Hospital and research labs keep asking us for an automated rotary microtome. Their technicians section paraffin blocks all day and their wrists pay for it. I want a motorised bench machine that can still be turned by hand, priced in the middle of the market, about 300 a year. It must take standard tissue cassettes, 40 x 28 x 6 mm, with specimens up to 50 g, and low-profile disposable blades, 80 x 8 x 0.25 mm.

The numbers: 60 mm vertical stroke, 28 mm specimen feed, 100 N of cutting force at up to 100 cuts a minute, and thickness settings from 1 µm in half-micron steps. The specimen must tilt at least 7 degrees each way about both axes. The blade angle must adjust over at least 12 degrees without the edge wandering, and the blade must shift 15 mm each way so people use the whole edge. Supply is 110 to 230 V, with a 150 W power budget. Keep it within 550 mm wide, 600 deep and 350 high, cords and loose accessories aside, and under 40 kg so two people can carry it.

After a stop or a power cut at full speed, the cut must halt within a quarter turn. Then the wheel must turn easily by hand and the head mustn't drop. Users need to hold the head at any height while changing a block or blade, and to cover the edge. Settings must be readable at a glance, and nobody should reach past the blade to start or stop. Wax gets everywhere, so make it quick to empty and wipe. It has to pass IEC 61010-1. We have our own mills, lathes, grinders, sheet-metal shop and electronics bench, plus the usual foundries, forges, moulders, extruders, platers, heat treaters, board houses and catalogue suppliers.

The designer's answer:

**What a micron asks of the slide**

The hard part is a 1 µm section under a load of up to 100 N. With the blade holder near the rear of its travel, the edge stands 202 mm in front of the middle of the vertical guides, so a full cut tips the slide with 100 N x 0.202 m = 20 N m. A plain dovetail with 0.01 mm of play over a 120 mm guide could lean by 0.083 mrad. At the end of a 28 mm block, 14 mm from its middle, that is 1.2 µm, more than the section. I buy crossed-roller guides, 120 mm long, and preload the rear rail with three set screws.

A crank of 30 mm gives the 60 mm stroke, and one turn of the handwheel is one section. A connecting rod is the obvious link. With a 90 mm rod, though, 100 N at mid-stroke pushes the slide sideways with 100 x tan 19.5° = 35 N, along the feed, just as the block passes the blade. I use a bronze block on the crank pin, running in a level slot of the carriage. It pushes straight up and down, apart from friction.

Base, upright and carriage are grey iron sand castings. Their ribs, pads and barrel would be mostly chips if milled from solid, and 300 a year justifies patterns. In return they need draft and 2.5 mm of stock on the main milled faces. The upright's rail seats and the crankshaft's bore are cut in one set-up, so they are square to each other.

**Turning, balancing and stopping**

The cut needs 100 N x 0.03 m = 3.0 N m at the main shaft. A NEMA 23 stepper drives it through a toothed belt, 15 to 60 teeth. I rate the shaft at 3.6 N m, which is 0.9 N m at the motor, under half of its 1.9 N m holding torque.

The motor has a spring-applied brake of 1 N m, or 4 N m at the shaft. Turning against that by hand would take 4 / 0.055 = 73 N at the handle, so an electromagnetic clutch (2.5 N m) sits between motor and belt. On a stop or power cut a capacitor holds the clutch closed while the brake works, then releases the wheel. I estimate about 25 degrees to standstill from 100 rpm.

The moving parts weigh about 44 N. A counterweight in the 140 mm handwheel would balance them, but a half disc of steel that size has its centre of gravity only 30 mm out. It would weigh 4.5 kg and be 74 mm thick, and would use up what the 40 kg limit leaves. Instead a 1 mm wire rope runs over a roller to a sector lever and a tension spring. The spring lies level above the upright, which keeps the machine low. As it stretches, its lever arm shortens, so the pull stays between 35 and 48 N. With the handle's own weight, I expect at most 0.15 N m on the wheel, or 0.15 / 0.055 = 2.7 N at the handle.

For changing blocks, a plunger locks the wheel at the top. Anywhere else, a hand lever presses a lined shoe on the wheel's 100 mm drum with 350 N. At a friction of 0.35 that holds 350 x 0.35 x 0.05 = 6 N m. Switches on both locks bar the cutting motor.

**Feeding the block**

The specimen rides on a 32 mm steel cylinder in the carriage's honed barrel. Cylinder, screw, coupling and motor fit in line within the housing's depth, so no gears add backlash. At full feed 78 mm of the cylinder is still guided. An H5 bore with an h5 shaft could leave 0.022 mm of play, so each hardened cylinder is ground to its own carriage, with 0.006 at most. Even that could lean the block's end by 0.006 / 78 x 14 mm = 1.1 µm. A sprung pad therefore lifts the cylinder's front and a sprung wedge presses its rear down, the way the cut would tip it.

The screw is M8 x 0.5. A ball screw of 1 mm lead would run easier, but each motor step would be twice as long and a push on the block could turn it back. The fine thread locks itself. Pushing 300 N takes about 0.16 N m at a friction of 0.1, and the NEMA 17 motor holds 0.42. Its 400 steps, each divided by 32, give 0.5 mm / 12,800 = 0.039 µm. Two bronze nuts sprung apart take out the thread's play.

Coarse feed is a wheel on the left wall that turns an encoder. A mechanical link would have to follow the carriage through its stroke.

**Holding block and edge**

The head tilts on a 28 mm ball between two conical seats, set by two fine screws. A block whose face stands 26 mm in front of the clamp's bed puts 100 N x 77 mm = 7.7 N m on the ball. A V-shaped fork wedges the ball for an estimated 9 N m. The cassette clamp's upper jaw is fixed, because the cut pushes upward. The lower jaw is sprung and takes cassettes from 27 to 31 mm wide.

If the blade holder tilted on a pin 40 mm below the edge, 15 degrees would move the edge by 10 mm. So it tilts in a cradle of 68 mm radius, centred on the edge. Eccentric levers lock the holder, the sideways shift and the blade; a cone-point screw locks the angle. The blade's seat and the pressure plate's lip are alloy steel, hardened and ground.

The holder stands on a steel plate, 136 wide and 16 thick, reaching forward from the base. Taken as clamped at the base's front edge, under 100 N at 92 mm it slopes by FL²/2EI = 0.043 mrad, which moves the edge, 93 mm higher, by 4 µm along the feed. With the holder 42 mm further out it is about 9 µm. Aluminium would give three times that. A steady deflection repeats in every cut; only changes in force show in the section.

**Skin, wiring and order of building**

The cover is one ABS V0 moulding with 3.5 mm walls and three side cores. A folded cover needs no mould, but its leaning screen face and raised centre would leave seams for wax. The waste tray is a straight-pull moulding whose rear hangs on two pegs, held there by two magnets; it pulls off forward. The cover's brackets and the chassis are laser cut and bent; small round parts are turned from bar.

A touch screen sits beside the slot, a stop button stands high on the right wall, and a corded keypad lies to the left, away from the blade. The cutting axis is 15 mm right of centre; on centre, the head's left wing would stand in front of the screen's frame. The carriage's leads hang in loops of about 30 mm radius between screwed clips.

The upright is built with its crankshaft, then bolted and dowelled to the base. Carriage, drive, balancer and electrics follow. The cover is plugged in while lying alongside, then lowered; wheels, head and blade holder go on from outside. With the head off, the cylinder must still be drawn back before the cover can lift, so a dead feed is wound back with a screwdriver through a plugged hole in the rear panel.

**Against the brief**

- Size: met, 489 wide, 537 deep with the keypad's plug, 308 high.
- Mass: about 36 kg by estimate, under 40 but above the 32 I aimed for. To be weighed.
- Stroke: met, 60 mm.
- Feed: met, 28 mm under power. A limit switch trips when the flank of the 4 mm stop pin reaches its beam, 2 mm before the pin's middle does. Switches 28 mm apart would leave only 24 mm. They sit 33 mm apart, so they trip 33 - 4 = 29 mm from each other, and still 28 if each is half a millimetre early. The barrel's slot gives the pin 30 mm between hard stops.
- 100 N at 100 cuts a minute: to be tested. The cut needs 3.0 N m of the 3.6 rated, but that rests on the motor's torque at 400 rpm. The ball's lock has only an estimated 9 N m against 7.7.
- Thickness: settings met, with 1 µm commanded as 1.016. Real sections are to be tested.
- Cassette, 50 g specimen and blade: met. The jaws' 27 to 31 mm include the cassette's 28, the specimen adds 0.5 N, and the 80 mm blade lies on a 78 mm seat with 1.8 of its 8 mm standing out.
- Tilt: met, 8 degrees each way. Blade angle: met, 15 degrees. Blade shift: met, 20 mm each way.
- Power: voltage met, draw at the mains to be tested. Cutting motor 67 W, feed motor 36, clutch 8, brake 5, fan 1.5 and the 5 V rail 10 make 128 W from a 150 W supply that takes 110 to 230 V; its own losses come on top.
- Quarter-turn stop: to be tested, 25 degrees expected.
- Free wheel, head staying up: to be tested. I expect 2.7 N at the handle before friction, and friction must hold the head everywhere. Holding at any height: met by the hand brake, 6 N m against 0.15.
- Edge cover: met by a hinged red guard across all 80 mm of the blade. Its interlock: missed. Nothing senses the guard, so left shut it stands in the specimen's path. Before release, a sensor must bar the cutting motor unless the guard is fully open. It has to ride with the blade. Still to be worked out are its place, clear of the wax, and a lead that follows 50 mm of holder travel, 40 mm of shift and 15 degrees of tilt, and unplugs for cleaning. The model still lacks this sensor.
- Control: met, the keypad lies at least 160 mm left of the blade and the stop button is on the right wall. Reading: to be tested; the screen is 6.5 inch, but its pages have still to be drawn.
- Emptying: met, the waste tray pulls off. Wiping: to be tested. The top tray's folded corners are open, so a spill there reaches the roof's recess, which is closed below.
- IEC 61010-1: to be tested; the unsensed guard is my main worry.
- Middle price at 300 a year: not costed. The cover's mould is the largest question.

design.py (build123d, millimetres) builds the pieces and their assembly, and ends with product, the parts list, where each made piece names the folder of its shop programs. Part 1 of 6:

FILE: design.py
"""Automated rotary microtome: 60 mm stroke, 28 mm feed, two stepper motors."""

import functools
import math
from collections import namedtuple

from build123d import *


X, Y, Z = Vector(1, 0, 0), Vector(0, 1, 0), Vector(0, 0, 1)
ADD, CUT, KEEP = Mode.ADD, Mode.SUBTRACT, Mode.INTERSECT
sin, cos, tan = (lambda a, f=f: f(math.radians(a)) for f in (math.sin, math.cos, math.tan))

# ---- Main axes
AXIS_X, FEED_Z = 15, 180  # the feed axis, at the top of the stroke
SHAFT_Y, SHAFT_Z, CRANK_R = 110, 133, 30
FEED_OUT, FEED_BACK, FEED_PITCH = 19, 11, 0.5  # to the hard stops, 1 beyond the 28 of powered feed at each end
DRAFT, CAST_STOCK = 1, 2.5

# ---- Base
HALF_W, DEPTH = 155, 286
FOOT_H, LEDGE_Z, DECK_Z, DECK_T, BASE_EDGE = 15, 58, 60, 6, 0.4  # the milled edges of deck and ledge are broken
FEET = [(s * 138, y) for s in (-1, 1) for y in (15, 198)]
RECESS_Y = 70  # the holder plate's tail lies in the base
SHUTTER_SLOT = (27, 7, 13.5)  # half width, front, rear
BRAKE_X, BRAKE_Z, BRAKE_OFF, BRAKE_SWING = 143, 36, 72, 40  # off, its cam is 72 degrees short of dead centre; on, 8 past it
BRAKE_LEAN = 30  # the thrust bolt points at the main shaft from the front, so that the lever stays 35 clear of wheel and handle
BRAKE_Y, BRAKE_WAY = SHAFT_Y - (SHAFT_Z - BRAKE_Z) * tan(BRAKE_LEAN), Vector(0, sin(BRAKE_LEAN), cos(BRAKE_LEAN))
UPRIGHT_BOLTS = [(x, SHAFT_Y + y) for x, y in ((100, -66), (100, 66), (77, -22), (77, 22))]
UPRIGHT_DOWELS = [(100, SHAFT_Y - 44), (100, SHAFT_Y + 40)]
CATCH_X, CATCH_T, CATCH_Y, CATCH_RING = 127, 8, (74, 146), (30, 42)  # the lock ring: its back, thickness, foot and radii
CATCH_SCREWS, BASE_EARTH = [(CATCH_X + CATCH_T / 2, y) for y in (88, 138)], (-130, 248)
CHASSIS_SCREWS = [(-103, y) for y in (84, 160, 232)]
PANEL_SCREWS = [(x, 269) for x in (-118, 10, 110)]
BRACKETS = [(-1, 67), (1, 40)]  # side and y of the cover's two brackets
BRACKET_IN, BRACKET_PITCH, BRACKET_Z = 15, 14, 72

# ---- Cover, screen and trays
COVER_WALL, COVER_ROOF, COVER_TOP, COVER_KNEE, COVER_BROW = 3.5, 4.2, 301, 170, 265
COVER_WAIST, COVER_CROWN = 153, 148.5  # half widths at the knee and the top
SCREEN_LEAN, BROW_Y, CHEEK_Y = 6.5, 24, 27
CENTRE_X = (-43, -35, 97, 103)  # flanks of the raised centre
SLOT_W, SLOT_Z = 36, (88, 199)
DRUM_D, STOP_AT, STOP_DEPTH = 100, (95, 272), 24  # the stop button stands 53 clear of the handle's sweep
OPENING = (112, 270)  # rear opening: half width, top
SPRUE_SPOT = 1.4
REAR_SCREWS = [(s * 120, h) for s in (-1, 1) for h in (32, 190)]
BEZEL_W, BEZEL_H, BEZEL_T, BEZEL_WALL, BEZEL_AT = 104, 183, 9, 2, (-96.5, 185)
SCREEN_W, SCREEN_H = 77, 148
DISPLAY, GASKET_W, GASKET_T = (90, 162, 6), 4, 1.5
BEZEL_BOSSES = [(x, y) for x in (-36, 36) for y in (-85, 85)]
TOP_TRAY, TOP_TRAY_Y, TOP_TRAY_T, TOP_RECESS = (248, 230, 8), 157, 2, 1.2
TOP_SEAM, TOP_RELIEF, TOP_NOTCH = 0.4, 0.4, (16, 1.5)  # the gap between two rims, and how far each bend ends short of the next
MAT_IN, MAT_CORNER, MAT_T = 4, 3.2, 1
TRAY_HALF, TRAY_FRONT, TRAY_R, TRAY_RIM, TRAY_WALL = 157.5, -227, 36, 9, 3
TRAY_HIGH, TRAY_FALL, TRAY_DRAFT = 70.3, 4, 3
TRAY_SKIRT, TRAY_RAMP = (-148, 54), (-139, 36)  # where each leaves the bench, and its height at the rear
TRAY_NOTCH, TRAY_MAGNETS = (100, 40.5), [(-118, 48), (124.5, 48)]
TRAY_PEGS, PEG_D, PEG_PLAY = [(x, 47) for x in (-137, 137)], 6, 0.8
TRAY_BACK = -2.75  # rear face at bench level

# ---- Upright, guides, main shaft and cutting drive
WALL_X, WALL_T, RIM_X, FOOT_X, BOSS_X = 68, 10, 100, 110, 82
UPRIGHT_Y, UPRIGHT_TOP, TOOLING_HOLES = (22, 200), 250, [(58, 92), (162, 92), (58, 212), (156, 212)]
RAIL_X, RAIL_H, RAIL_W, RAIL_L, RAIL_GAP, RAIL_PITCH = 49, 11, 10.2, 120, 1.6, 40  # crossed-roller set VR4-120
GUIDE_Y, FRAME_RAIL_Z, CARRIAGE_RAIL_Z = (41, 179), 155, 5
RAIL_HOLE = RAIL_GAP / 2 + RAIL_W - 4.5
RAIL_BACK, CAGE_STOP_Y = RAIL_GAP / 2 + RAIL_W, -5.9
SLEEVE_D, SLEEVE_PCD, SLEEVE_FLANGE = 54, 66, 6
BEARING, BEARING_GAP = (20, 42, 12), 12  # 6004
CRANK_X, CRANK_D, CRANK_SEAT, CRANK_PIN, SHAFT_HEAD = 53, 80, 22, 10, (26, 3)
RING_D, READER_X, READER_SCREWS = 102, 65, [(y, 68.5) for y in (-14, 14)]
BLOCK = (26, 20, 9.5)
PULLEY_X, SHAFT_END, KEY = 104, 149, (6, 36, 3.5)  # key DIN 6885: width, length, depth in the shaft
BELT_PITCH, BELT_W, BELT_TEETH, BIG_TEETH, SMALL_TEETH = 5, 15, 105, 60, 15
BELT_CENTRES, BELT_ANGLE, BELT_X = 164.85, 42, 117.5
MOTOR_Y, MOTOR_Z = SHAFT_Y + BELT_CENTRES * cos(BELT_ANGLE), SHAFT_Z + BELT_CENTRES * sin(BELT_ANGLE)
MOTOR_PLATE_T, MOTOR_PLATE_SCREWS, CLUTCH_L, HUB_SCREW_Z = 5, [(187, 205), (187, 241)], 45, (-28, -17)
MOTOR_BRAKE, FLANGE_D, FLANGE_T, FLANGE_SPIGOT, PINION_BEARING = (50, 29), 56, 6, 30, (8, 22, 7)  # 608
CLUTCH_X = RIM_X - FLANGE_T
PINION_X, PINION_BEARING_X = (CLUTCH_X - 22, BELT_X + 18), RIM_X - 1
PINION_FLATS = [(PINION_X[0], PINION_X[0] + 8), (PINION_X[1] - 8, PINION_X[1])]
NEMA23, NEMA17 = (56.4, 76, 47.14, 38.1, 8), (42.3, 40, 31, 22, 5)  # side, length, screw pitch, pilot, shaft
WHEEL_X, WHEEL_D, DRUM_X, DISC_X, WHEEL_FACE = 126, 140, 136, 157, 182
CAP_GROOVE = (WHEEL_FACE - 7.5, WHEEL_FACE - 2.5, 26.4)  # from, to, diameter
LOCK_R, LOCK_ANGLE = 36, 0  # straight behind the shaft: the plunger bears up and down, and its switch looks at it from the rear
LOCK_Y, LOCK_Z = SHAFT_Y + LOCK_R * cos(LOCK_ANGLE), SHAFT_Z + LOCK_R * sin(LOCK_ANGLE)
PLUNGER_AT, PLUNGER_THREAD = (LOCK_R * sin(LOCK_ANGLE), -LOCK_R * cos(LOCK_ANGLE)), 22
SENSOR_R, SENSOR_GAP, LOCK_HOLE = 57, 0.8, 6.6  # the thrust bolt's rim reaches its switch's axis with the brake fully on
LOCK_LUG, LOCK_WINDOW = (52, 10), (37.5, 43.5, 6)  # the lock switch's lug: end, half height; the window that keeps steel from its face: from, to, half height
SENSOR_Y, SENSOR_Z = SHAFT_Y - SENSOR_R * sin(BRAKE_LEAN), SHAFT_Z - SENSOR_R * cos(BRAKE_LEAN)

# ---- Handle and coarse wheel
HANDLE_R, HANDLE_L, HANDLE_D = 55, 88, 33
COARSE_AT, COARSE_D, COARSE_T, COARSE_FLUTES, COARSE_CRANK, COARSE_WEB, COARSE_GAP = (67, 103), 72, 18, 36, 25, 6, 3
COARSE_EYE = (16, 0.5)  # the shallow recess in its face
COARSE_BUSH, COARSE_NOSE, COARSE_SEAT, COARSE_FLAT_Z, COARSE_PCD = (10, 14, 20), 6.5, -31, 9, 36  # out from the cover's skin
ENCODER_SHAFT, ENCODER_FLAT, DRIVE_PIN_Z = 6, 1.5, -19  # the flat lies this far from the axis
DRIVE_FLATS, DRIVE_FLATS_Z = 10, DRIVE_PIN_Z + 3  # across the two flats on the spindle's head, and where they end; the pin's drill enters and leaves square

# ---- Carriage and feed, about the feed axis
CYLINDER_D, CYLINDER_Y, HOLLOW_D, HOLLOW_Y = 32, (10, 110), 20, 45
CYLINDER_PLAY = 0.006  # at the most: each cylinder is ground to its carriage's honed and measured bore, and stays with it
BARREL_Y, BARREL_X, BARREL_HALF = (11, 109), 26, 24
PLATE_X, SEAT_X, LAND_X, YOKE_X = 24, RAIL_X - AXIS_X, 36, 28
YOKE_Z, YOKE_Y = SHAFT_Z + CRANK_R - FEED_Z, (62, 158)
PAD_X, PAD_Y = 21, (126, 172)
# A sprung pad lifts the cylinder at the front, and a sprung wedge in its V groove presses it down at the rear: it lies as the cut would tip it
PRESSERS, WEDGE_D, WEDGE_SEAT, WEDGE_PITCH, WEDGE_SPRING_L, WEDGE_PLATE = [(27, -1), (85, 1)], 10, 26, 20, 7.6, (28, 14, 3)  # y and side of pad and wedge
GROOVE_DEPTH, GROOVE_Y = 4, (PRESSERS[1][0] - FEED_BACK - WEDGE_D / 2 - 0.5, CYLINDER_Y[1] + 1)
STOP_PIN_Y, STOP_SLOT, SWITCH_PAST = 63, 4.2, 1.5  # the pin's flank trips a switch 0.5 before the hard stop
SWITCH_Y, SWITCH_PITCH, SWITCH_Z = (STOP_PIN_Y - FEED_OUT - SWITCH_PAST, STOP_PIN_Y + FEED_BACK + SWITCH_PAST), 12, 11
SWITCH_SCREWS = [(y + s * SWITCH_PITCH / 2, SWITCH_Z) for y in SWITCH_Y for s in (-1, 1)]
BARREL_CLIP, BRACKET_CLIP = (27, SWITCH_Z), (194, 7)  # the screws of the clips that carry the moving leads
SHUTTER_T, SHUTTER_Z, SHUTTER_SCREWS = 1.5, (-95, 81), [(x, z) for x in (-18, 18) for z in (-17, 17)]
SCREW_D, SCREW_Y, COLLAR_Y, WEB_Y, THRUST_T, CENTRE_HOLE = 8, (57, 172), 132, (140, 148), 4, 2
NUT_FLANGE, NUT_L, NUT_PCD, NUT_GAP, COUNTER_L, NUT_PIN_R = 5, 14, 26, 10, 10, 7.5
MOTOR_WALL_Y, MOTOR_WALL_HALF, COUPLING_Y = (190, 198), 22.5, (163, 185)
FEED_BRACKET_SCREWS = [(y, z) for y in (135, 163) for z in (-17.5, 17.5)]
FEED_BRACKET_DOWELS = [(149, -17.5), (149, 17.5)]
CORD_Y = 52

# ---- Balancer
BALANCE_T, SECTOR_AT, SECTOR_R, SECTOR_Z, SECTOR_T, ARM_R = 3, (80, 190), 65, 280, 6, 20
SECTOR_ANGLES, SECTOR_LIP, CORD_WIRE, ARM_ANGLE, ARM_W = (183, 121), 5, 1, -10, 17
EYE_AT = (ARM_R * cos(ARM_ANGLE), ARM_R * sin(ARM_ANGLE))
ROLLER_D, TENSION_Y, SPRING_Y = 40, 35, (52, SECTOR_AT[1] + EYE_AT[1] + 0.1)  # the roller is 40 times the cord
BALANCE_SCREWS = [(84, 58), (84, 106)]

# ---- Specimen head, about the feed axis
HEAD_W, HEAD_H, HEAD_Y = 56, 52, (-14, -20, -56)
BALL_Y, BALL_R, BALL_PLAY, CAVITY, CAVITY_Y, TILT, TILT_POCKET = -25, 14, 0.06, 43, -35, 8, 14
CROWN_R, CROWN_ANGLE, CAVITY_R, TILT_BOSS = 23, 15, 3.5, (26, 1.5)  # room for clamp and block with both tilts at their ends
BALL_STEM, STEM_D, STEM_ROOM, STEM_PIN_R, KEY_PIN_X, KEY_PIN_L = 15.5, 18, 11.4, 6, 11.5, 10
HEAD_SCREWS = [(x, z) for x in (-16.5, 16.5) for z in (-17.5, 17.5)]
BALL_ROOM, FORK_X, FORK_HALF, FORK_T, FORK_ANGLE = 14.4, (-20.5, -3), 16, 9.4, 20  # the lock's fork and half of its V
TILT_BLOCK, ADJUST_Y, ADJUST_X, ADJUST_Z = 32, -44, -12, 10
COLLAR_D, COLLAR_H, COLLAR_STEP, KNOB_D, KNOB_H, KNOB_GRIP, KNOB_FLUTES = 20, 10, (16.5, 7), 13, 12, 8, 16
CLAMP_W, CLAMP_Y, CLAMP_Z, JAW_Y, CLAMP_GROOVE = 48, (-60, -76), (-14, 23), -83.5, (6.4, 3)
CASSETTE, CASSETTE_T = 28, 6  # the jaws take a tissue cassette, 40 x 28 x 6
JAW_FOOT, JAW_CHIN, JAW_CORNER = -25.5, (-72, -19), 4.5  # the lower jaw's underside, its slope up to the front and its chamfered ends
JAW_TRAVEL, JAW_UNDERCUT = 5, 14  # the jaws take cassettes from 27 to 31 wide, and draw them to the bed
JAW_RODS, JAW_ROD_L, JAW_POCKET, JAW_GUIDES, JAW_GUIDE_SUNK = [(x, -71) for x in (-10, 10)], 30, -10, [(x, -65.5) for x in (-17, 17)], 7
JAW_PIVOT, JAW_W, JAW_OPEN = (-63.3, 19.3), 26, 37
TAB_W, TAB_Y, TAB_Z = 18, (-72.5, -69), 46

# ---- Blade holder, about the middle of its foot
HOLDER_Y, HOLDER_HALF = -100, 62
PLATE_HALF, PLATE_FRONT, PLATE_T = 68, -156, 16
PLATE_SCREWS = [(x, y) for x in (-48, 48) for y in (24, 54)]
WAY_X, WAY_W, WAY_H, WAY_SUNK, WAY_Y, WAY_SCREWS = 35, 8, 4, 2, (-151, -45), (-122, -76)
HOLDER_BACK, HOLDER_OUT, SHIFT_STOP_Y = 8, 42, -13.8
BACK_STOP = (20, HOLDER_Y + 32 + HOLDER_BACK + 2)
TEE_Y, TEE_Z, TEE_D, TEE_HEAD, TEE_SLOT = -108, -9, 12, 18, (6, 11.5)
ARC_Y, ARC_Z, ARC_R, SEGMENT_TOP = 8, 93, 68, 52  # the cradle's arc is centred on the cutting edge
TRACK_Y, TRACK_NECK, TRACK_HEAD, TRACK_Z = -5.5, 7, 12, (55, 57.5)
SHIFT_LOCK_Z, GUARD_RECESS_Y, OIL_SCREW_Z = 45, -23, 38.5
SHIFT_LOCK_X, SHIFT_NUT_ROOM, LIP_Z = -9, 13, 54.85  # the blade body's lips lie clear of the rail's head, under the lock's nut
HEAD_ROOM, HEAD_ROOM_Z = (-35, 35, 2.5, 45, 6.5), 24  # the tilted clamp dips in here at the bottom of the stroke
GRIP_AT, OPEN_AT, LOCK_SWING = 50, 100, 55  # degrees short of dead centre at which a lock grips and is open; half of all that it can turn
ANGLE_RANGE, CRADLE_PIN, CRADLE_PIN_L, CRADLE_PIN_R, CRADLE_PIN_AT = (-10, 5), 5, 40, 61.5, -9  # the segment's cross pin, from the arc's centre and from straight below it
CRADLE_D, CRADLE_Z, CRADLE_SLOT, CRADLE_FLOOR, CRADLE_ROOM_Z, ANGLE_SCREW_Z, CONE_OFFSET = 24, (8, 40.5), 5.5, 6.5, 42.9, 16, 0.8
CRADLE_AT = (23.5, ARC_Y + CRADLE_PIN_R * sum(sin(CRADLE_PIN_AT + a) for a in ANGLE_RANGE) / 2)
INDEX_AT, TICK_DEPTH = 5, 0.2
SHIFT, SHIFT_MOST, BODY_W = 14, 20, 78
PRESS_TOP, PRESS_LEAN, PRESS_L, PRESS_T, PRESS_EDGE, SEAT_ANGLE = (6.5, 92), 42, 58, 6, 0.8, 22.5
BLADE, BLADE_OUT = (80, 8, 0.25), 1.8  # low-profile disposable blade
DRAW_S, DRAW_DEPTH, DRAW_D, DRAW_L = 26, 12, 10, 12
LIFT_SPRINGS, LIFT_SPRING_L, PRESS_PINS = [(x, 17) for x in (-24, 24)], 5.45, [(x, 33) for x in (-28, 28)]
GUARD_PIVOT, GUARD_BAND, GUARD_T, GUARD_BAR, GUARD_OPEN = (31, 3), 5.1, (-1.6, 6.5), (-4.5, 1.5), 164
GUARD_WASHER = (4.3, 9, 0.5)  # DIN 137 B wave washers, squeezed to 0.7 under the pivots' heads, keep the guard where it is left
GUARD_HOOD = (-2.8, 2.5)  # its inner face over the edge, and how far it reaches behind it
GUARD_STOP_SCREWS = [(x, 53) for x in (-12, 12)]
EJECTOR_AT, EJECTOR_D, EJECTOR_TRAVEL = (-62, -1.5, 1.5), 2.5, 8
EJECTOR_BORE, EJECTOR_KEEPER = (4.3, 18.8), (2.5, 2.35)
LEVER_L, LEVER_HUB, LEVER_D, HEAD_STUD = 35, 21, 13, 12
LEVER_BORE, LEVER_DEPTH, LEVER_FOOT, LEVER_PIN_Z = 6, 10, 2.5, 2.25  # the lever's steel insert

# ---- Electrics
CHASSIS_X, CHASSIS_T, CHASSIS_Y, CHASSIS_TOP = -62, 2, (60, 246), 280
SUPPLY, SUPPLY_AT, SUPPLY_HOLES = (159, 97, 30), (146, 121), [(a, b) for a in (-58.5, 58.5) for b in (-38.5, 38.5)]
DRIVER, DRIVER_AT, DRIVER_PITCH = (118, 75, 34), (135, 234), 110
BOARD, BOARD_AT, BOARD_HOLES, STANDOFF_H = (150, 90), (150, 230), [(a, b) for a in (-70, 70) for b in (-40, 40)], 10
PANEL_T, PANEL_HALF, PANEL_H = 2, 128, 224
INLET_AT, FAN_AT, SOCKET_AT, PEDAL_AT, USB_AT, EARTH_AT = (-78, 78), (-76, 172), (-98, 22), (-25, 70), (-25, 100), [(-78, 122), (-102, 122)]
FAN, FAN_PITCH = 60, 50
SERVICE_AT, SERVICE_D = (AXIS_X, FEED_Z - DECK_Z), 12  # with the head at the top, a screwdriver winds a dead feed back through this hole, so that the cover lifts off
CLIP_H, P_CLIP_T, P_CLIP_W, P_CLIP_LEGS = 5, 1.2, 10, 2.6
MOTOR_LEAD, SENSOR_LEADS, CHASSIS_CLIPS = 4, 5, [(233, 176), (75.5, 176)]  # the moving leads, and the screws of their fixed clips

# ---- Keypad, about the middle of its top face
PAD_AT, PAD_TURN, PAD_SLOPE, PAD_FRONT_H = (-245.5, -93), 1.5, 4, 18
PAD_HALF_L, PAD_WAIST, PAD_HEAD, PAD_STEP, PAD_WALL = 69, 34, 38.5, (13, 21), 2.2
KEY_SIZE, KEY_PITCH, KEYS_Y, KEY_FIELD = (15, 15.5), (17.5, 18.5), -20, (55, 77)
KEYS = [(i * KEY_PITCH[0], KEYS_Y + j * KEY_PITCH[1]) for j in (1.5, 0.5, -0.5, -1.5) for i in (-1, 0, 1)]
WINDOW, WINDOW_Y = (67, 40), 44
PAD_BOARD_Z, PAD_FLOOR_Z, SWITCH_H = -5.8, -14.4, 2.5  # the switches are PTS810
KEY_WEB, KEY_GAP = 0.5, 0.2
PAD_BOSSES = [(s * x, y) for s in (-1, 1) for x, y in ((29.3, -64.3), (33.8, 64.3))]
PAD_STANDOFFS = [(s * x, y) for s in (-1, 1) for x, y in ((17, -62.4), (27, 22.4))]
CORD_D, CORD_AT = 5, (8, -10.5)

# ---- Standard sizes
PITCH = {3: 0.5, 4: 0.7, 5: 0.8, 6: 1, 8: 1.25, 10: 1.5}
CLEAR = {3: 3.4, 4: 4.5, 5: 5.5, 6: 6.6, 8: 9}
CAP_HEAD = {3: (5.5, 2.5), 4: (7, 3), 5: (8.5, 4), 6: (10, 5), 8: (13, 6)}  # diameter, key
BUTTON_HEAD = {3: (5.7, 2), 4: (7.6, 2.5), 6: (10.5, 4)}
CLINCH = {3: (4.2, 6.3, 1.5), 4: (5.4, 7.9, 2)}  # self-clinching nuts: hole, diameter, height

# ================================================================ Features

Bore = namedtuple("Bore", "kind at along d depth blind pitch counter sink")
Thread = namedtuple("Thread", "d pitch start end")
Sheet = namedtuple("Sheet", "holes threads profiles")
SHEETS, _open = {}, []


def piece(function):
    """Builds a piece once, and keeps its table of holes, threads and turned profiles for the drawing and the programs."""

    @functools.cache
    @functools.wraps(function)
    def built(*sizes):
        _open.append(Sheet([], [], []))
        part = function(*sizes)
        SHEETS[id(part)] = _open.pop()
        return part

    return built


def sheet_of(part):
    return SHEETS[id(part)]


def place(origin, z=Z, x=None):
    return Location(Plane(tuple(origin), x_dir=x, z_dir=z))


def outline(corners, plane=Plane.XY):
    """A polygon; a third number rounds that corner."""
    points = [Vector(c[0], c[1]) for c in corners]
    path = []
    for before, point, after, corner in zip(points[-1:] + points, points, points[1:] + points, corners):
        a, b, radius = (before - point).normalized(), (after - point).normalized(), corner[2] if len(corner) > 2 else 0
        half = a.get_angle(b) / 2
        path.append([point + a * (radius / tan(half)), point + (a + b).normalized() * (radius / sin(half) - radius), point + b * (radius / tan(half))] if radius else [point])
    edges = []
    for this, following in zip(path, path[1:] + path):
        edges += [Edge.make_three_point_arc(*this)] if len(this) == 3 else []
        edges += [Edge.make_line(this[-1], following[0])] if (following[0] - this[-1]).length > 1e-6 else []
    return plane * Face(Wire(edges))


def oblong(a0, a1, b0, b1, r=0):
    return [(a0, b0, r), (a1, b0, r), (a1, b1, r), (a0, b1, r)]


def inset(corners, by):
    """The outline (counter-clockwise) moved inward, its roundings with it."""
    points, out = [Vector(c[0], c[1]) for c in corners], []
    for before, point, after, corner in zip(points[-1:] + points, points, points[1:] + points, corners):
        a, b = (point - before).normalized(), (after - point).normalized()
        moved = point + Z.cross(a + b) * (by / (1 + a.dot(b)))
        out.append((moved.X, moved.Y, max(corner[2] - math.copysign(1, a.cross(b).Z) * by, 0.3) if corner[2] else 0))
    return out


def across(axis, at):
    """The sketch plane square to an axis: (y, z) for X, (x, z) for Y, (x, y) for Z."""
    return Plane.YZ.offset(at) if axis == X else Plane.XZ.offset(-at) if axis == Y else Plane.XY.offset(at)


def prism(axis, start, end, corners, mode=ADD):
    extrude(outline(corners, across(axis, start)), end - start, dir=axis, mode=mode)


def drafted(axis, start, end, corners, draft, edge=0):
    """A prism that narrows by the draft from start to end, where its edges are rounded."""
    with BuildPart() as solid:
        loft([outline(corners, across(axis, start)), outline(inset(corners, abs(end - start) * tan(draft)), across(axis, end))], ruled=True)
        if edge:
            fillet(solid.faces().sort_by(Axis((0, 0, 0), axis))[-1 if end > start else 0].edges(), edge)
    return solid.part


def block(x0, x1, y0, y1, z0, z1, mode=ADD):
    prism(Z, z0, z1, oblong(x0, x1, y0, y1), mode)


def rod(at, along, d, length, mode=ADD):
    with Locations(place(at, along)):
        Cylinder(d / 2, length, align=(Align.CENTER, Align.CENTER, Align.MIN), mode=mode)


def spun(profile, at=Location(), mode=ADD):
    """Revolves (radius, height) corners about z."""
    add(at * Solid.revolve(outline(profile, Plane.XZ), 360, Axis.Z), mode=mode)


def turned(profile):
    _open[-1].profiles.append(profile)
    spun(profile)


def threaded(d, start, end, pitch=None):
    _open[-1].threads.append(Thread(d, pitch or PITCH[d], start, end))


def holes(kind, points, along, d, depth, blind=False, pitch=0, counter=None, sink=0):
    """Holes with their mouths at points. counter: diameter and depth of a counterbore; sink: diameter of a 90 degree lead-in."""
    r, top = d / 2, counter[1] if counter else 0
    mouth = [(counter[0] / 2, 0), (counter[0] / 2, -top)] if counter else []
    mouth += [(sink / 2, -top), (r, r - sink / 2 - top)] if sink else [(r, -top)]
    foot = [(r, -depth)]
    if blind and kind == "tap":
        foot += [((d - pitch) / 2, -depth), ((d - pitch) / 2, -depth - 2 * pitch)]
    if blind and kind == "ream":
        foot += [(r - 0.1, -depth), (r - 0.1, -depth - 0.6)]
    tool = Solid.revolve(outline([(0, 0), *mouth, *foot, (0, foot[-1][1])], Plane.XZ), 360, Axis.Z)
    add([place(p, -along) * tool for p in points], mode=CUT)
    _open[-1].holes.extend(Bore(kind, Vector(p), along, d, depth, blind, pitch, counter, sink) for p in points)


def drilled(points, along, d, depth, **more):
    holes("drill", points, along, d, depth, **more)


def flat_holes(points, along, d, depth, **more):
    holes("flat", points, along, d, depth, blind=True, **more)


def reamed(points, along, d, depth, blind=True, **more):
    holes("ream", points, along, d, depth, blind=blind, sink=d + 0.6, **more)


def pin_holes(points, along, d, depth, **more):
    """Reamed 0.02 under, for a pressed pin or bush."""
    reamed(points, along, d - 0.02, depth, **more)


def tapped(points, along, d, depth, blind=True, pitch=None, **more):
    holes("tap", points, along, d, depth, blind=blind, pitch=pitch or PITCH[d], **more)


def on(axis, level, points):
    """Points of a sketch plane, in space."""
    return [across(axis, level).from_local_coords(tuple(p[:2])) for p in points]


def circle_of(radius, count, first=0):
    return [(radius * cos(first + 360 * k / count), radius * sin(first + 360 * k / count)) for k in range(count)]


def square_of(pitch, a=0, b=0):
    return [(a + i * pitch / 2, b + j * pitch / 2) for i in (-1, 1) for j in (-1, 1)]


def angle_section(foot, web, t, lean=0):
    """A strip bent up at the origin, inner radius t: the foot runs to -foot, the web rises and leans toward the foot."""
    s, c = sin(lean), cos(lean)
    return [(-foot, 0), (0, 0, 2 * t), (-web * s, web * c), (-web * s - t * c, web * c - t * s), (-t * tan(lean) - t / c, t, t), (-foot, t)]


# ================================================================ Base and upright


def base_outline():
    return [(-HALF_W - 0.5, -0.5, 8), (HALF_W + 0.5, -0.5, 8), (HALF_W + 0.5, DEPTH + 0.5, 14), (-HALF_W - 0.5, DEPTH + 0.5, 14)]


def deck_outline():
    return oblong(-HALF_W + 4.2, HALF_W - 4.2, 7, DEPTH - 4, 10)


def base_hollows():
    side, left, right, roof = HALF_W - 6, AXIS_X - PLATE_HALF, AXIS_X + PLATE_HALF, DECK_Z - DECK_T
    pockets = [  # outline and height of each hollow between the ribs
        ([(-side, 31, 6), (-123, 31, 8), (-123, 6, 6), (left - 11, 6, 6), (left - 11, 97, 6), (-side, 97, 6)], roof),
        ([(-side, 103, 6), (left - 11, 103, 6), (left - 11, 195, 6), (-123, 195, 6), (-123, 182, 6), (-side, 182, 6)], roof),
        ([(-side, 214, 6), (-123, 214, 6), (-123, 201, 6), (left - 11, 201, 6), (left - 11, 280, 6), (-side, 280, 10)], roof),
        (oblong(left - 5, right + 3, 6, RECESS_Y + 1, 6), LEDGE_Z - PLATE_T - 11),
        (oblong(left - 5, 58, RECESS_Y + 8, 195, 6), roof),
        (oblong(left - 5, 58, 201, 280, 6), roof),
        ([(right + 8, 6, 6), (123, 6, 6), (123, 32, 6), (114, 42, 6), (114, 66, 6), (128, 77, 6), (side, 77, 6), (side, 182, 6), (123, 182, 6), (123, 195, 6), (64, 195, 6), (64, RECESS_Y + 8, 6), (right + 8, RECESS_Y + 8, 6)], DECK_Z - 14),
        ([(64, 201, 6), (123, 201, 6), (123, 214, 6), (side, 214, 6), (side, 280, 10), (64, 280, 6)], roof),
    ]
    return [drafted(Z, FOOT_H - 1, top, corners, 2, edge=3) for corners, top in pockets]


@functools.cache
def base_casting():
    left, right = AXIS_X - PLATE_HALF, AXIS_X + PLATE_HALF
    with BuildPart() as casting:
        add(drafted(Z, FOOT_H, DECK_Z + CAST_STOCK, base_outline(), DRAFT))
        add(base_hollows(), mode=CUT)
        add(drafted(Z, DECK_Z + 5, LEDGE_Z - PLATE_T + CAST_STOCK, oblong(left + 2, right - 2, -20, RECESS_Y - 2, 8), 2, edge=3), mode=CUT)
    return casting.part


@piece
def make_base():
    left, right, floor = AXIS_X - PLATE_HALF - 0.1, AXIS_X + PLATE_HALF + 0.1, LEDGE_Z - PLATE_T
    with BuildPart() as base:
        add(base_casting())
        block(-200, 200, -20, 300, DECK_Z, 70, CUT)
        ledge = outline(oblong(-200, 200, -20, 300), across(Z, LEDGE_Z)) - outline(deck_outline(), across(Z, LEDGE_Z))
        extrude(ledge, 5, dir=Z, mode=CUT)  # the cover stands on this ledge
        for z, corners in ((LEDGE_Z, inset(base_outline(), (LEDGE_Z - FOOT_H) * tan(DRAFT))), (DECK_Z, deck_outline())):  # chamfers
            add(drafted(Z, z - 1, z, inset(corners, -1), DRAFT) - drafted(Z, z - 1, z, inset(corners, BASE_EDGE - 1), 45), mode=CUT)
        prism(Z, floor, 70, oblong(left, right, -20, RECESS_Y, 8.5), CUT)
        half, front, rear = SHUTTER_SLOT
        prism(Z, floor - 20, floor + 1, oblong(AXIS_X - half, AXIS_X + half, front, rear, 3.2), CUT)
        tapped(on(Z, floor, [(AXIS_X + x, y) for x, y in PLATE_SCREWS]), -Z, 8, 11, blind=False)
        drilled(on(Z, DECK_Z - 17, UPRIGHT_BOLTS), Z, CLEAR[8], 17, counter=(15, 4.5))
        reamed(on(Z, DECK_Z, UPRIGHT_DOWELS), -Z, 6.03, 14, blind=False)
        tapped(on(Z, DECK_Z, CHASSIS_SCREWS + PANEL_SCREWS + [BASE_EARTH] + [p for p in bracket_screws() if p[0] < 0]), -Z, 4, DECK_T, blind=False)
        tapped(on(Z, DECK_Z, [p for p in bracket_screws() if p[0] > 0]), -Z, 4, 9)
        drilled(on(Z, DECK_Z - 17, CATCH_SCREWS), Z, CLEAR[5], 17, counter=(10, 4.5))
        reamed(on(Y, 0, TRAY_PEGS), Y, PEG_D - 0.01, 12.5)  # a light press, in cast iron
        tapped(on(Z, FOOT_H, FEET), Z, 6, 20)
        holes("ream", [Vector(BRAKE_X, BRAKE_Y, BRAKE_Z) + BRAKE_WAY * 36], -BRAKE_WAY, 14, 42, blind=True)
        holes("ream", [(HALF_W + 0.3, BRAKE_Y, BRAKE_Z)], -X, 10, keeper_depth(HALF_W - BRAKE_X, 15) + 8.5, blind=True, sink=11.4)
        tapped([(HALF_W - keeper_depth(HALF_W - BRAKE_X, 15), BRAKE_Y, FOOT_H)], Z, 3, BRAKE_Z - FOOT_H - 4, blind=False, counter=(4, 10))
    return base.part


def bracket_screws():
    return [(side * (HALF_W - COVER_WALL - BRACKET_IN), y + s * BRACKET_PITCH / 2) for side, y in BRACKETS for s in (-1, 1)]


@functools.cache
def upright_casting():
    (front, rear), bottom, seat = UPRIGHT_Y, DECK_Z - CAST_STOCK, RAIL_X + RAIL_H
    low, high = FRAME_RAIL_Z - RAIL_L / 2 - 3, FRAME_RAIL_Z + RAIL_L / 2 + 3
    hollow = [(front + 9, DECK_Z + 20.5, 8), (rear - 9, DECK_Z + 20.5, 8), (rear - 9, 192, 6), (rear - 25, 192, 8), (rear - 25, UPRIGHT_TOP - 13, 8), (front + 9, UPRIGHT_TOP - 13, 8)]
    with BuildPart() as casting:
        add(drafted(X, WALL_X, RIM_X + CAST_STOCK, oblong(front, rear, bottom, UPRIGHT_TOP + CAST_STOCK, 2), DRAFT))
        add(drafted(X, WALL_X, FOOT_X, oblong(front + 10, rear - 10, bottom - 0.1, DECK_Z + 19.5, 2), DRAFT))
        add(drafted(X, FOOT_X + 1, WALL_X + WALL_T, hollow, 2, edge=4), mode=CUT)
        spun([(0, 0), (45, 0), (41, BOSS_X + CAST_STOCK - WALL_X - WALL_T), (0, BOSS_X + CAST_STOCK - WALL_X - WALL_T)], place((WALL_X + WALL_T, SHAFT_Y, SHAFT_Z), X))
        for pad, ledge in (((front + 0.5, GUIDE_Y[0] - 1.5), (front + 0.5, GUIDE_Y[0] - RAIL_BACK + 2.5)), ((GUIDE_Y[1] + 1.5, rear - 0.5), (GUIDE_Y[1] + RAIL_BACK - 2.5, rear - 0.5))):
            add(drafted(X, WALL_X, seat - CAST_STOCK, oblong(*pad, low, high, 2), DRAFT))
            add(drafted(X, WALL_X, seat - 8, oblong(*ledge, low, high, 2), DRAFT))
        add(drafted(X, WALL_X, READER_X - CAST_STOCK, oblong(SHAFT_Y - 21, SHAFT_Y + 21, SHAFT_Z + 55, SHAFT_Z + 79, 4), 3))
    return casting.part


def rail_heights(middle):
    return [middle + k * RAIL_PITCH for k in (-1, 0, 1)]


@piece
def make_upright():
    seat = RAIL_X + RAIL_H
    with BuildPart() as upright:
        add(upright_casting())
        block(40, 120, 0, 220, 40, DECK_Z, CUT)
        block(40, 120, 0, 220, UPRIGHT_TOP, 270, CUT)
        block(40, seat, GUIDE_Y[0] - RAIL_BACK, GUIDE_Y[1] + RAIL_BACK + 0.4, 70, 240, CUT)  # both rail seats and their shoulders
        block(40, READER_X, 70, 150, 180, 220, CUT)
        block(RIM_X, 120, 0, 220, DECK_Z + 22, 270, CUT)
        rod((BOSS_X, SHAFT_Y, SHAFT_Z), X, 86, 6, CUT)
        holes("bore", [(BOSS_X, SHAFT_Y, SHAFT_Z)], -X, SLEEVE_D, BOSS_X - WALL_X, sink=SLEEVE_D + 1)
        tapped(on(X, BOSS_X, [(SHAFT_Y + a, SHAFT_Z + b) for a, b in circle_of(SLEEVE_PCD / 2, 4, 45)]), -X, 5, BOSS_X - WALL_X, blind=False)
        drilled(on(X, WALL_X, TOOLING_HOLES), X, 7, WALL_T)
        tapped(on(X, RIM_X, MOTOR_PLATE_SCREWS), -X, 5, 12)
        tapped(on(X, seat, [(y, z) for y in (GUIDE_Y[0] - RAIL_HOLE, GUIDE_Y[1] + RAIL_HOLE) for z in rail_heights(FRAME_RAIL_Z)]), X, 4, 9)
        tapped(on(X, READER_X, [(SHAFT_Y + y, SHAFT_Z + z) for y, z in READER_SCREWS]), X, 3, 7)
        tapped(on(Y, UPRIGHT_Y[1] - 0.7, [(seat - 4.5, z) for z in rail_heights(FRAME_RAIL_Z)]), -Y, 4, 9, blind=False)
        tapped(on(Z, DECK_Z, UPRIGHT_BOLTS), Z, 8, 14.5)
        reamed(on(Z, DECK_Z, UPRIGHT_DOWELS), Z, 5.99, 10.5)  # a light press, in cast iron
        tapped(on(Z, UPRIGHT_TOP, BALANCE_SCREWS + [SECTOR_AT]), -Z, 6, 9.5)
    return upright.part


# ================================================================ Main shaft, about its axis: z is the product's x


@piece
def make_bearing_sleeve():
    r, bore, start = SLEEVE_D / 2 - 0.01, BEARING[1] / 2, WALL_X - 2
    clip, end = WALL_X + 2 * BEARING[2] + BEARING_GAP, PULLEY_X + 4
    with BuildPart() as sleeve:
        turned([(18, start), (r - 0.8, start), (r, start + 0.8), (r, BOSS_X), (39, BOSS_X), (39, BOSS_X + SLEEVE_FLANGE), (r, BOSS_X + SLEEVE_FLANGE), (r, end - 0.5), (r - 0.5, end), (bore + 0.5, end), (bore, end - 0.5),
                (bore, clip + 1.9), (22.25, clip + 1.9), (22.25, clip + 0.05), (bore, clip + 0.05), (bore, WALL_X), (18, WALL_X)])  # groove for DIN 472 42
        drilled(on(Z, BOSS_X + SLEEVE_FLANGE, circle_of(SLEEVE_PCD / 2, 4, 45)), -Z, CLEAR[5], SLEEVE_FLANGE)
    return sleeve.part


def ring_profile(bore, outside, length, edge=0.3):
    a, b = bore / 2, outside / 2
    return [(a + edge, 0), (b - edge, 0), (b, edge), (b, length - edge), (b - edge, length), (a + edge, length), (a, length - edge), (a, edge)]


@piece
def make_spacer(bore, outside, length):
    with BuildPart() as spacer:
        turned(ring_profile(bore, outside, length))
    return spacer.part


def make_outer_spacer():
    return make_spacer(37, BEARING[1] - 0.1, BEARING_GAP)


def make_inner_spacer():
    return make_spacer(BEARING[0] + 0.1, 26, BEARING_GAP)


KEY_X = SHAFT_END - 2 - KEY[1] / 2


@piece
def make_main_shaft():
    r, seat = BEARING[0] / 2, CRANK_SEAT / 2 + 0.02  # ground to k5 under the bearings, and 0.04 tight in the crank disc
    head, under = SHAFT_HEAD[0] / 2, CRANK_X + SHAFT_HEAD[1]  # the wheel's screw draws disc, bearings, pulley and wheel against this head
    with BuildPart() as shaft:
        turned([(0, CRANK_X + 0.3), (head - 0.5, CRANK_X + 0.3), (head, CRANK_X + 0.8), (head, under), (seat, under), (seat, WALL_X - 1.1), (seat - 0.4, WALL_X - 0.7), (r, WALL_X - 0.7), (r, SHAFT_END - 0.8),
                (r - 0.8, SHAFT_END), (0, SHAFT_END)])
        prism(X, r - KEY[2], r + 1, oblong(-KEY[0] / 2, KEY[0] / 2, KEY_X - KEY[1] / 2, KEY_X + KEY[1] / 2, KEY[0] / 2), CUT)
        tapped([(0, 0, SHAFT_END)], -Z, 8, 18)
    return shaft.part


@piece
def make_crank_disc():
    r, bore, face, head, under = CRANK_D / 2, CRANK_SEAT / 2, WALL_X - 3, SHAFT_HEAD[0] / 2 + 0.2, CRANK_X + SHAFT_HEAD[1]
    with BuildPart() as disc:
        turned([(head, CRANK_X), (r - 0.5, CRANK_X), (r, CRANK_X + 0.5), (r, face - 0.5), (r - 0.5, face), (13, face), (13, WALL_X), (bore + 0.4, WALL_X), (bore, WALL_X - 0.4),
                (bore, under + 0.5), (bore + 0.5, under), (head, under)])
        pin_holes([(CRANK_R, 0, CRANK_X)], Z, CRANK_PIN, face - CRANK_X, blind=False)
    return disc.part


@piece
def make_link_block():
    long, high, thick = BLOCK
    with BuildPart() as link:
        prism(Z, 0, thick, oblong(-high / 2 + 0.02, high / 2 - 0.02, -long / 2, long / 2, 1.5))
        reamed([(0, 0, thick)], -Z, CRANK_PIN + 0.03, thick, blind=False)
    return link.part


@piece
def make_handwheel():
    r, drum, bore = WHEEL_D / 2, DRUM_D / 2, BEARING[0] / 2 + 0.01
    low, high, groove = CAP_GROOVE
    with BuildPart() as wheel:
        turned([(bore + 0.5, WHEEL_X), (16, WHEEL_X), (16, DRUM_X), (drum - 1, DRUM_X), (drum, DRUM_X + 1), (drum, DISC_X), (r - 1, DISC_X), (r, DISC_X + 1), (r, WHEEL_FACE, 5),
                (12.5, WHEEL_FACE), (12.5, high), (groove / 2, high), (groove / 2, low), (12.5, low), (12.5, DISC_X), (bore, DISC_X), (bore, WHEEL_X + 0.5)])
        block(0, BEARING[0] / 2 + 2.8, -KEY[0] / 2, KEY[0] / 2, WHEEL_X, WHEEL_FACE, CUT)
        tapped([(HANDLE_R, 0, WHEEL_FACE)], -Z, 8, 16)
        tapped([(*PLUNGER_AT, WHEEL_FACE)], -Z, 12, PLUNGER_THREAD + 1, pitch=1.5)  # the plunger's hexagon seats on the face, open to a spanner
        drilled([(*PLUNGER_AT, WHEEL_FACE)], -Z, 6.2, WHEEL_FACE - DRUM_X)
    return wheel.part


@piece
def make_coarse_wheel():
    r, spindle = COARSE_D / 2, COARSE_BUSH[0]
    with BuildPart() as wheel:
        turned([(10, 0), (r - 1, 0), (r, 1), (r, COARSE_T - 1), (r - 1, COARSE_T), (COARSE_EYE[0] / 2, COARSE_T), (COARSE_EYE[0] / 2, COARSE_T - COARSE_EYE[1]), (0, COARSE_T - COARSE_EYE[1]), (0, 4), (10, 4)])
        with Locations((0, 0, COARSE_T / 2)), PolarLocations(r + 1.8, COARSE_FLUTES, 5):
            Cylinder(3, COARSE_T, mode=CUT)
        reamed([(0, 0, 4)], Z, spindle, 9)
        drilled([(COARSE_CRANK, 0, 0)], Z, 6.1, COARSE_T, counter=(15, COARSE_T - COARSE_WEB))  # for the crank's nut
        tapped([(-r, 0, 9)], X, 4, r - spindle / 2 + 0.8, blind=False, counter=(4.5, 21))
    return wheel.part


@piece
def make_coarse_boss():  # z = 0 is the cover's skin; it carries the wheel's bush and, behind it, the encoder
    wall, (_, seat, long) = -COVER_WALL, COARSE_BUSH
    with BuildPart() as boss:
        turned([(0, COARSE_SEAT), (10.5, COARSE_SEAT), (11, COARSE_SEAT + 0.5), (11, wall - 6), (22.5, wall - 6), (23, wall - 5.5), (23, wall), (9, wall), (9, COARSE_NOSE - 0.5), (8.5, COARSE_NOSE), (0, COARSE_NOSE)])
        pin_holes([(0, 0, COARSE_NOSE)], -Z, seat, long + 9.5)
        tapped([(0, 0, COARSE_SEAT)], Z, 10, COARSE_NOSE - COARSE_SEAT - long - 9.5, blind=False, pitch=0.75)
        tapped(on(Z, wall, circle_of(COARSE_PCD / 2, 3, 90)), -Z, 4, 6, blind=False)
    return boss.part


@piece
def make_coarse_spindle():  # a pin across its head drives the encoder's flat, so that no side load reaches the encoder
    r, head, end = COARSE_BUSH[0] / 2 - 0.015, COARSE_NOSE - COARSE_BUSH[2] - 0.1, COARSE_GAP + 12.5
    with BuildPart() as spindle:
        turned([(0, head - 9), (6, head - 9), (6.5, head - 8.5), (6.5, head), (r, head), (r, end - 0.5), (r - 0.5, end), (0, end)])
        block(-6, 0.5 - COARSE_BUSH[0] / 2, -6, 6, COARSE_FLAT_Z, end, CUT)
        flat_holes([(0, 0, head - 9)], Z, ENCODER_SHAFT + 0.3, 9, sink=ENCODER_SHAFT + 1.1)
        for s in (-1, 1):
            block(-7, 7, *sorted((s * DRIVE_FLATS / 2, s * 7)), head - 9, DRIVE_FLATS_Z, CUT)
        pin_holes([(ENCODER_FLAT + 1.08, -DRIVE_FLATS / 2, DRIVE_PIN_Z)], Y, 2, DRIVE_FLATS, blind=False)
    return spindle.part


def keeper_depth(reach, width):
    """How far in an eccentric's groove lies, in which a set screw keeps it."""
    return reach + width / 2 + 8


def keeper_flat(d, swing):
    """How far from the axis the groove's flat floor lies: it meets the set screw's tip at both ends of the swing."""
    return min((d / 2 - 1 + up) * cos(swing) - out * sin(swing) for up, out in ((0, 1.14), (0.36, 1.5))) - 0.01


def exit_flat(d):
    return d / 2 - 1.2


Cam = namedtuple("Cam", "d reach width throw swing flat_at shoulder tip pulls_out", defaults=[False])
LONG_CAM = Cam(8, PLATE_HALF, TEE_D + 1, 0.7, LOCK_SWING, OPEN_AT - LOCK_SWING, 0.5, 8)
BLADE_CAM = Cam(7, BODY_W / 2, DRAW_D + 1, 0.55, LOCK_SWING, PRESS_LEAN - ANGLE_RANGE[1] - OPEN_AT + LOCK_SWING, 6, 6, True)  # its thinner tip passes the drawbolt while the plate lies on its seat
SHIFT_CAM = BLADE_CAM._replace(reach=HOLDER_HALF + SHIFT_LOCK_X, flat_at=OPEN_AT - LOCK_SWING - 180, shoulder=0.5, tip=BLADE_CAM.d, pulls_out=False)
BRAKE_CAM = Cam(10, HALF_W - BRAKE_X, 15, 2.5, BRAKE_SWING, BRAKE_SWING - BRAKE_OFF + BRAKE_LEAN + 180, 0.5, 10)


def cam_height(cam, angle):
    """From the axis to a flat follower, with the cam this far from dead centre."""
    return cam.d / 2 - 0.015 - cam.throw + (cam.throw - 0.01) * cos(angle)

@piece
def make_eccentric(d, reach, width, throw, swing, flat_at, shoulder, tip, pulls_out):  # z = 0 is the face that it goes into; the cam is high toward +x
    r, stub, keeper, way = d / 2 - 0.015, LEVER_BORE / 2 - 0.015, -keeper_depth(reach, width), Vector(cos(flat_at), sin(flat_at))
    end, top, far = keeper - 4.5, shoulder + LEVER_DEPTH, tip / 2 - 0.015
    step = [(far, -reach - width / 2), (r, -reach - width / 2)] if tip < d else []
    with BuildPart() as shaft:
        turned([(0, end), (far - 0.4, end), (far, end + 0.4), *step, (r, shoulder), (stub, shoulder), (stub, top - 0.4), (stub - 0.4, top), (0, top)])
        rod((0, 0, -reach - width / 2), Z, d + 1, width, CUT)
        rod((throw - 0.01, 0, -reach - width / 2), Z, 2 * (r - throw), width)
        with Locations(Rot(0, 0, flat_at) * Pos(keeper_flat(tip, swing), 0, keeper)):
            Box(d, d + 1, 3.4, align=(Align.MIN, Align.CENTER, Align.CENTER), mode=CUT)
        if pulls_out:  # fully open, this flat passes the set screw: the lever pulls out and the plate lifts off for cleaning
            with Locations(Rot(0, 0, flat_at - swing) * Pos(exit_flat(tip), 0, end)):
                Box(d, d + 1, keeper - end, align=(Align.MIN, Align.CENTER, Align.MIN), mode=CUT)
        drilled([way * (LEVER_BORE / 2) + Z * (shoulder + LEVER_PIN_Z)], -way, 2, LEVER_BORE)  # the lever's cross pin
    return shaft.part


def make_holder_eccentric():
    return make_eccentric(*LONG_CAM)


def make_shift_eccentric():
    return make_eccentric(*SHIFT_CAM)


def make_blade_eccentric():
    return make_eccentric(*BLADE_CAM)


def make_brake_eccentric():
    return make_eccentric(*BRAKE_CAM)


BOLT_FOOT = cam_height(BRAKE_CAM, BRAKE_OFF)  # from the cam's axis, released; it rises 1.7: 0.75 to the drum, the rest into the preloaded spring
BOLT_L, BOLT_FLOOR, BOLT_BORE, BOLT_PIN_Z = 50, 18, 11.3, 45
SHOE_Z, SHOE_TRAVEL, LINING_T = (40.5, 55), 2, 3


@piece
def make_thrust_bolt():  # a cup for the brake's spring and shoe; the switch sees its rim once the brake is on
    with BuildPart() as bolt:
        turned([(0, 0), (6.5, 0), (6.97, 0.5), (6.97, BOLT_L), (0, BOLT_L)])
        flat_holes([(0, 0, BOLT_L)], -Z, BOLT_BORE, BOLT_L - BOLT_FLOOR, sink=BOLT_BORE + 0.6)
        holes("ream", [(0, -7, BOLT_PIN_Z)], Y, 2.98, 14)
    return bolt.part


@piece
def make_brake_shoe():  # z = 0 is the thrust bolt's foot; the bolt's cross pin holds it down on the spring
    r, (low, high) = BOLT_BORE / 2 - 0.08, SHOE_Z
    with BuildPart() as shoe:
        turned([(0, low), (r - 0.4, low), (r, low + 0.4), (r, high), (0, high)])
        drilled([(0, -r, BOLT_PIN_Z + SHOE_TRAVEL / 2)], Y, 3 + SHOE_TRAVEL, 2 * r)
    return shoe.part


def lock_window():
    near, far, half = LOCK_WINDOW
    return oblong(near, far, -half, half, (far - near) / 2)


@piece
def make_lock_ring():  # about the main shaft, z = 0 is its back; the released plunger rides on it, 5 proud, until it drops into the hole
    (inner, outer), foot, (front, rear) = CATCH_RING, DECK_Z - SHAFT_Z, (y - SHAFT_Y for y in CATCH_Y)
    hole, (lug, half) = (LOCK_Y - SHAFT_Y, LOCK_Z - SHAFT_Z), LOCK_LUG
    with BuildPart() as ring:
        rod((0, 0, 0), Z, 2 * outer, CATCH_T)
        block(front, rear, foot, 0, 0, CATCH_T)  # the foot is milled square to the faces
        prism(Z, 0, CATCH_T, oblong(0, lug, -half, half, 3))
        inside_corners = [(y, -math.sqrt(outer**2 - y**2)) for y in (front, rear)] + [(math.sqrt(outer**2 - half**2), z) for z in (-half, half)]
        fillet([e for e in ring.edges().filter_by(Axis.Z) if any(math.dist(p, tuple(e.center())[:2]) < 0.1 for p in inside_corners)], 5.5)
        rod((0, 0, 0), Z, 2 * inner, CATCH_T, CUT)
        drilled([(*hole, CATCH_T)], -Z, LOCK_HOLE, CATCH_T, sink=LOCK_HOLE + 1)
        prism(Z, 0, CATCH_T, lock_window(), CUT)
        tapped([(SENSOR_Y - SHAFT_Y, SENSOR_Z - SHAFT_Z, CATCH_T)], -Z, 5, CATCH_T, blind=False, pitch=0.5)
        tapped([(lug, hole[1], CATCH_T / 2)], -X, 5, lug - LOCK_WINDOW[1], blind=False, pitch=0.5)
        tapped([(y - SHAFT_Y, foot, CATCH_T / 2) for _, y in CATCH_SCREWS], Y, 5, 9)
    return ring.part


@piece
def make_motor_plate():  # about the motor's axis
    slots = [(y - MOTOR_Y, z - MOTOR_Z) for y, z in MOTOR_PLATE_SCREWS]
    with BuildPart() as plate:
        prism(Z, 0, MOTOR_PLATE_T, [(-57, -50, 5), (-20, -50, 5), (0, -33, 5), (33, -33, 5), (33, 33, 5), (-32, 33, 8), (-32, 9, 8), (-57, 9, 5)])
        with BuildSketch():
            with Locations(*slots):
                SlotCenterToCenter(4, CLEAR[5], rotation=BELT_ANGLE)  # belt tension
            Circle(FLANGE_SPIGOT / 2 + 0.1)
        extrude(amount=MOTOR_PLATE_T, mode=CUT)
        drilled(on(Z, MOTOR_PLATE_T, square_of(NEMA23[2])), -Z, 5.8, MOTOR_PLATE_T)
    return plate.part


@piece
def make_pinion_flange():  # clamped between motor plate and clutch; it centres the clutch's pilot (NEMA 23) on the seat (N7) of the pinion's bearing
    r, spigot, seat, end = FLANGE_D / 2, FLANGE_SPIGOT / 2, PINION_BEARING[1] / 2 - 0.009, PINION_BEARING_X + PINION_BEARING[2] + 0.3
    pilot = NEMA23[3] / 2 + 0.02
    with BuildPart() as flange:
        turned([(9.5, CLUTCH_X + 2.2), (pilot, CLUTCH_X + 2.2), (pilot, CLUTCH_X + 0.3), (pilot + 0.3, CLUTCH_X), (r, CLUTCH_X), (r, RIM_X), (spigot, RIM_X), (spigot, end - 0.5), (spigot - 0.5, end),
                (seat + 0.3, end), (seat, end - 0.3), (seat, PINION_BEARING_X), (9.5, PINION_BEARING_X)])
    return flange.part


@piece
def make_pinion_shaft():  # from the clutch to the small pulley; ground to k5
    r, (start, end) = PINION_BEARING[0] / 2, PINION_X
    with BuildPart() as shaft:
        turned([(0, start), (r - 0.4, start), (r, start + 0.4), (r, end - 0.4), (r - 0.4, end), (0, end)])
        for low, high in PINION_FLATS:
            block(r - 0.5, r, -r, r, low, high, CUT)
    return shaft.part


# ================================================================ Carriage and feed, about the feed axis

CARRIAGE_Y = (GUIDE_Y[0] + RAIL_GAP / 2, GUIDE_Y[1] - RAIL_GAP / 2)
CARRIAGE_Z = (CARRIAGE_RAIL_Z - RAIL_L / 2, CARRIAGE_RAIL_Z + RAIL_L / 2)
CARRIAGE_PARTING = PLATE_X + 2


@functools.cache
def carriage_casting():
    plate = oblong(CARRIAGE_Y[0] + 1, CARRIAGE_Y[1] - 1, *CARRIAGE_Z, 4)
    with BuildPart() as casting:
        add(drafted(X, CARRIAGE_PARTING, LAND_X + CAST_STOCK, plate, DRAFT))
        add(drafted(X, CARRIAGE_PARTING, PLATE_X, plate, 3))
        add(drafted(X, CARRIAGE_PARTING, -BARREL_X - CAST_STOCK, oblong(BARREL_Y[0] - 3, BARREL_Y[1], -BARREL_HALF - 1, BARREL_HALF + 1, 2), DRAFT, edge=1.5))
        for y, side in PRESSERS:
            add(drafted(X, CARRIAGE_PARTING, -8, oblong(y - 15, y + 15, *sorted((side * 20, side * (WEDGE_SEAT + CAST_STOCK + 0.5))), 2), DRAFT))
        add(drafted(X, PLATE_X, PAD_X - CAST_STOCK, oblong(*PAD_Y, -24, 24, 4), 5))
    return casting.part
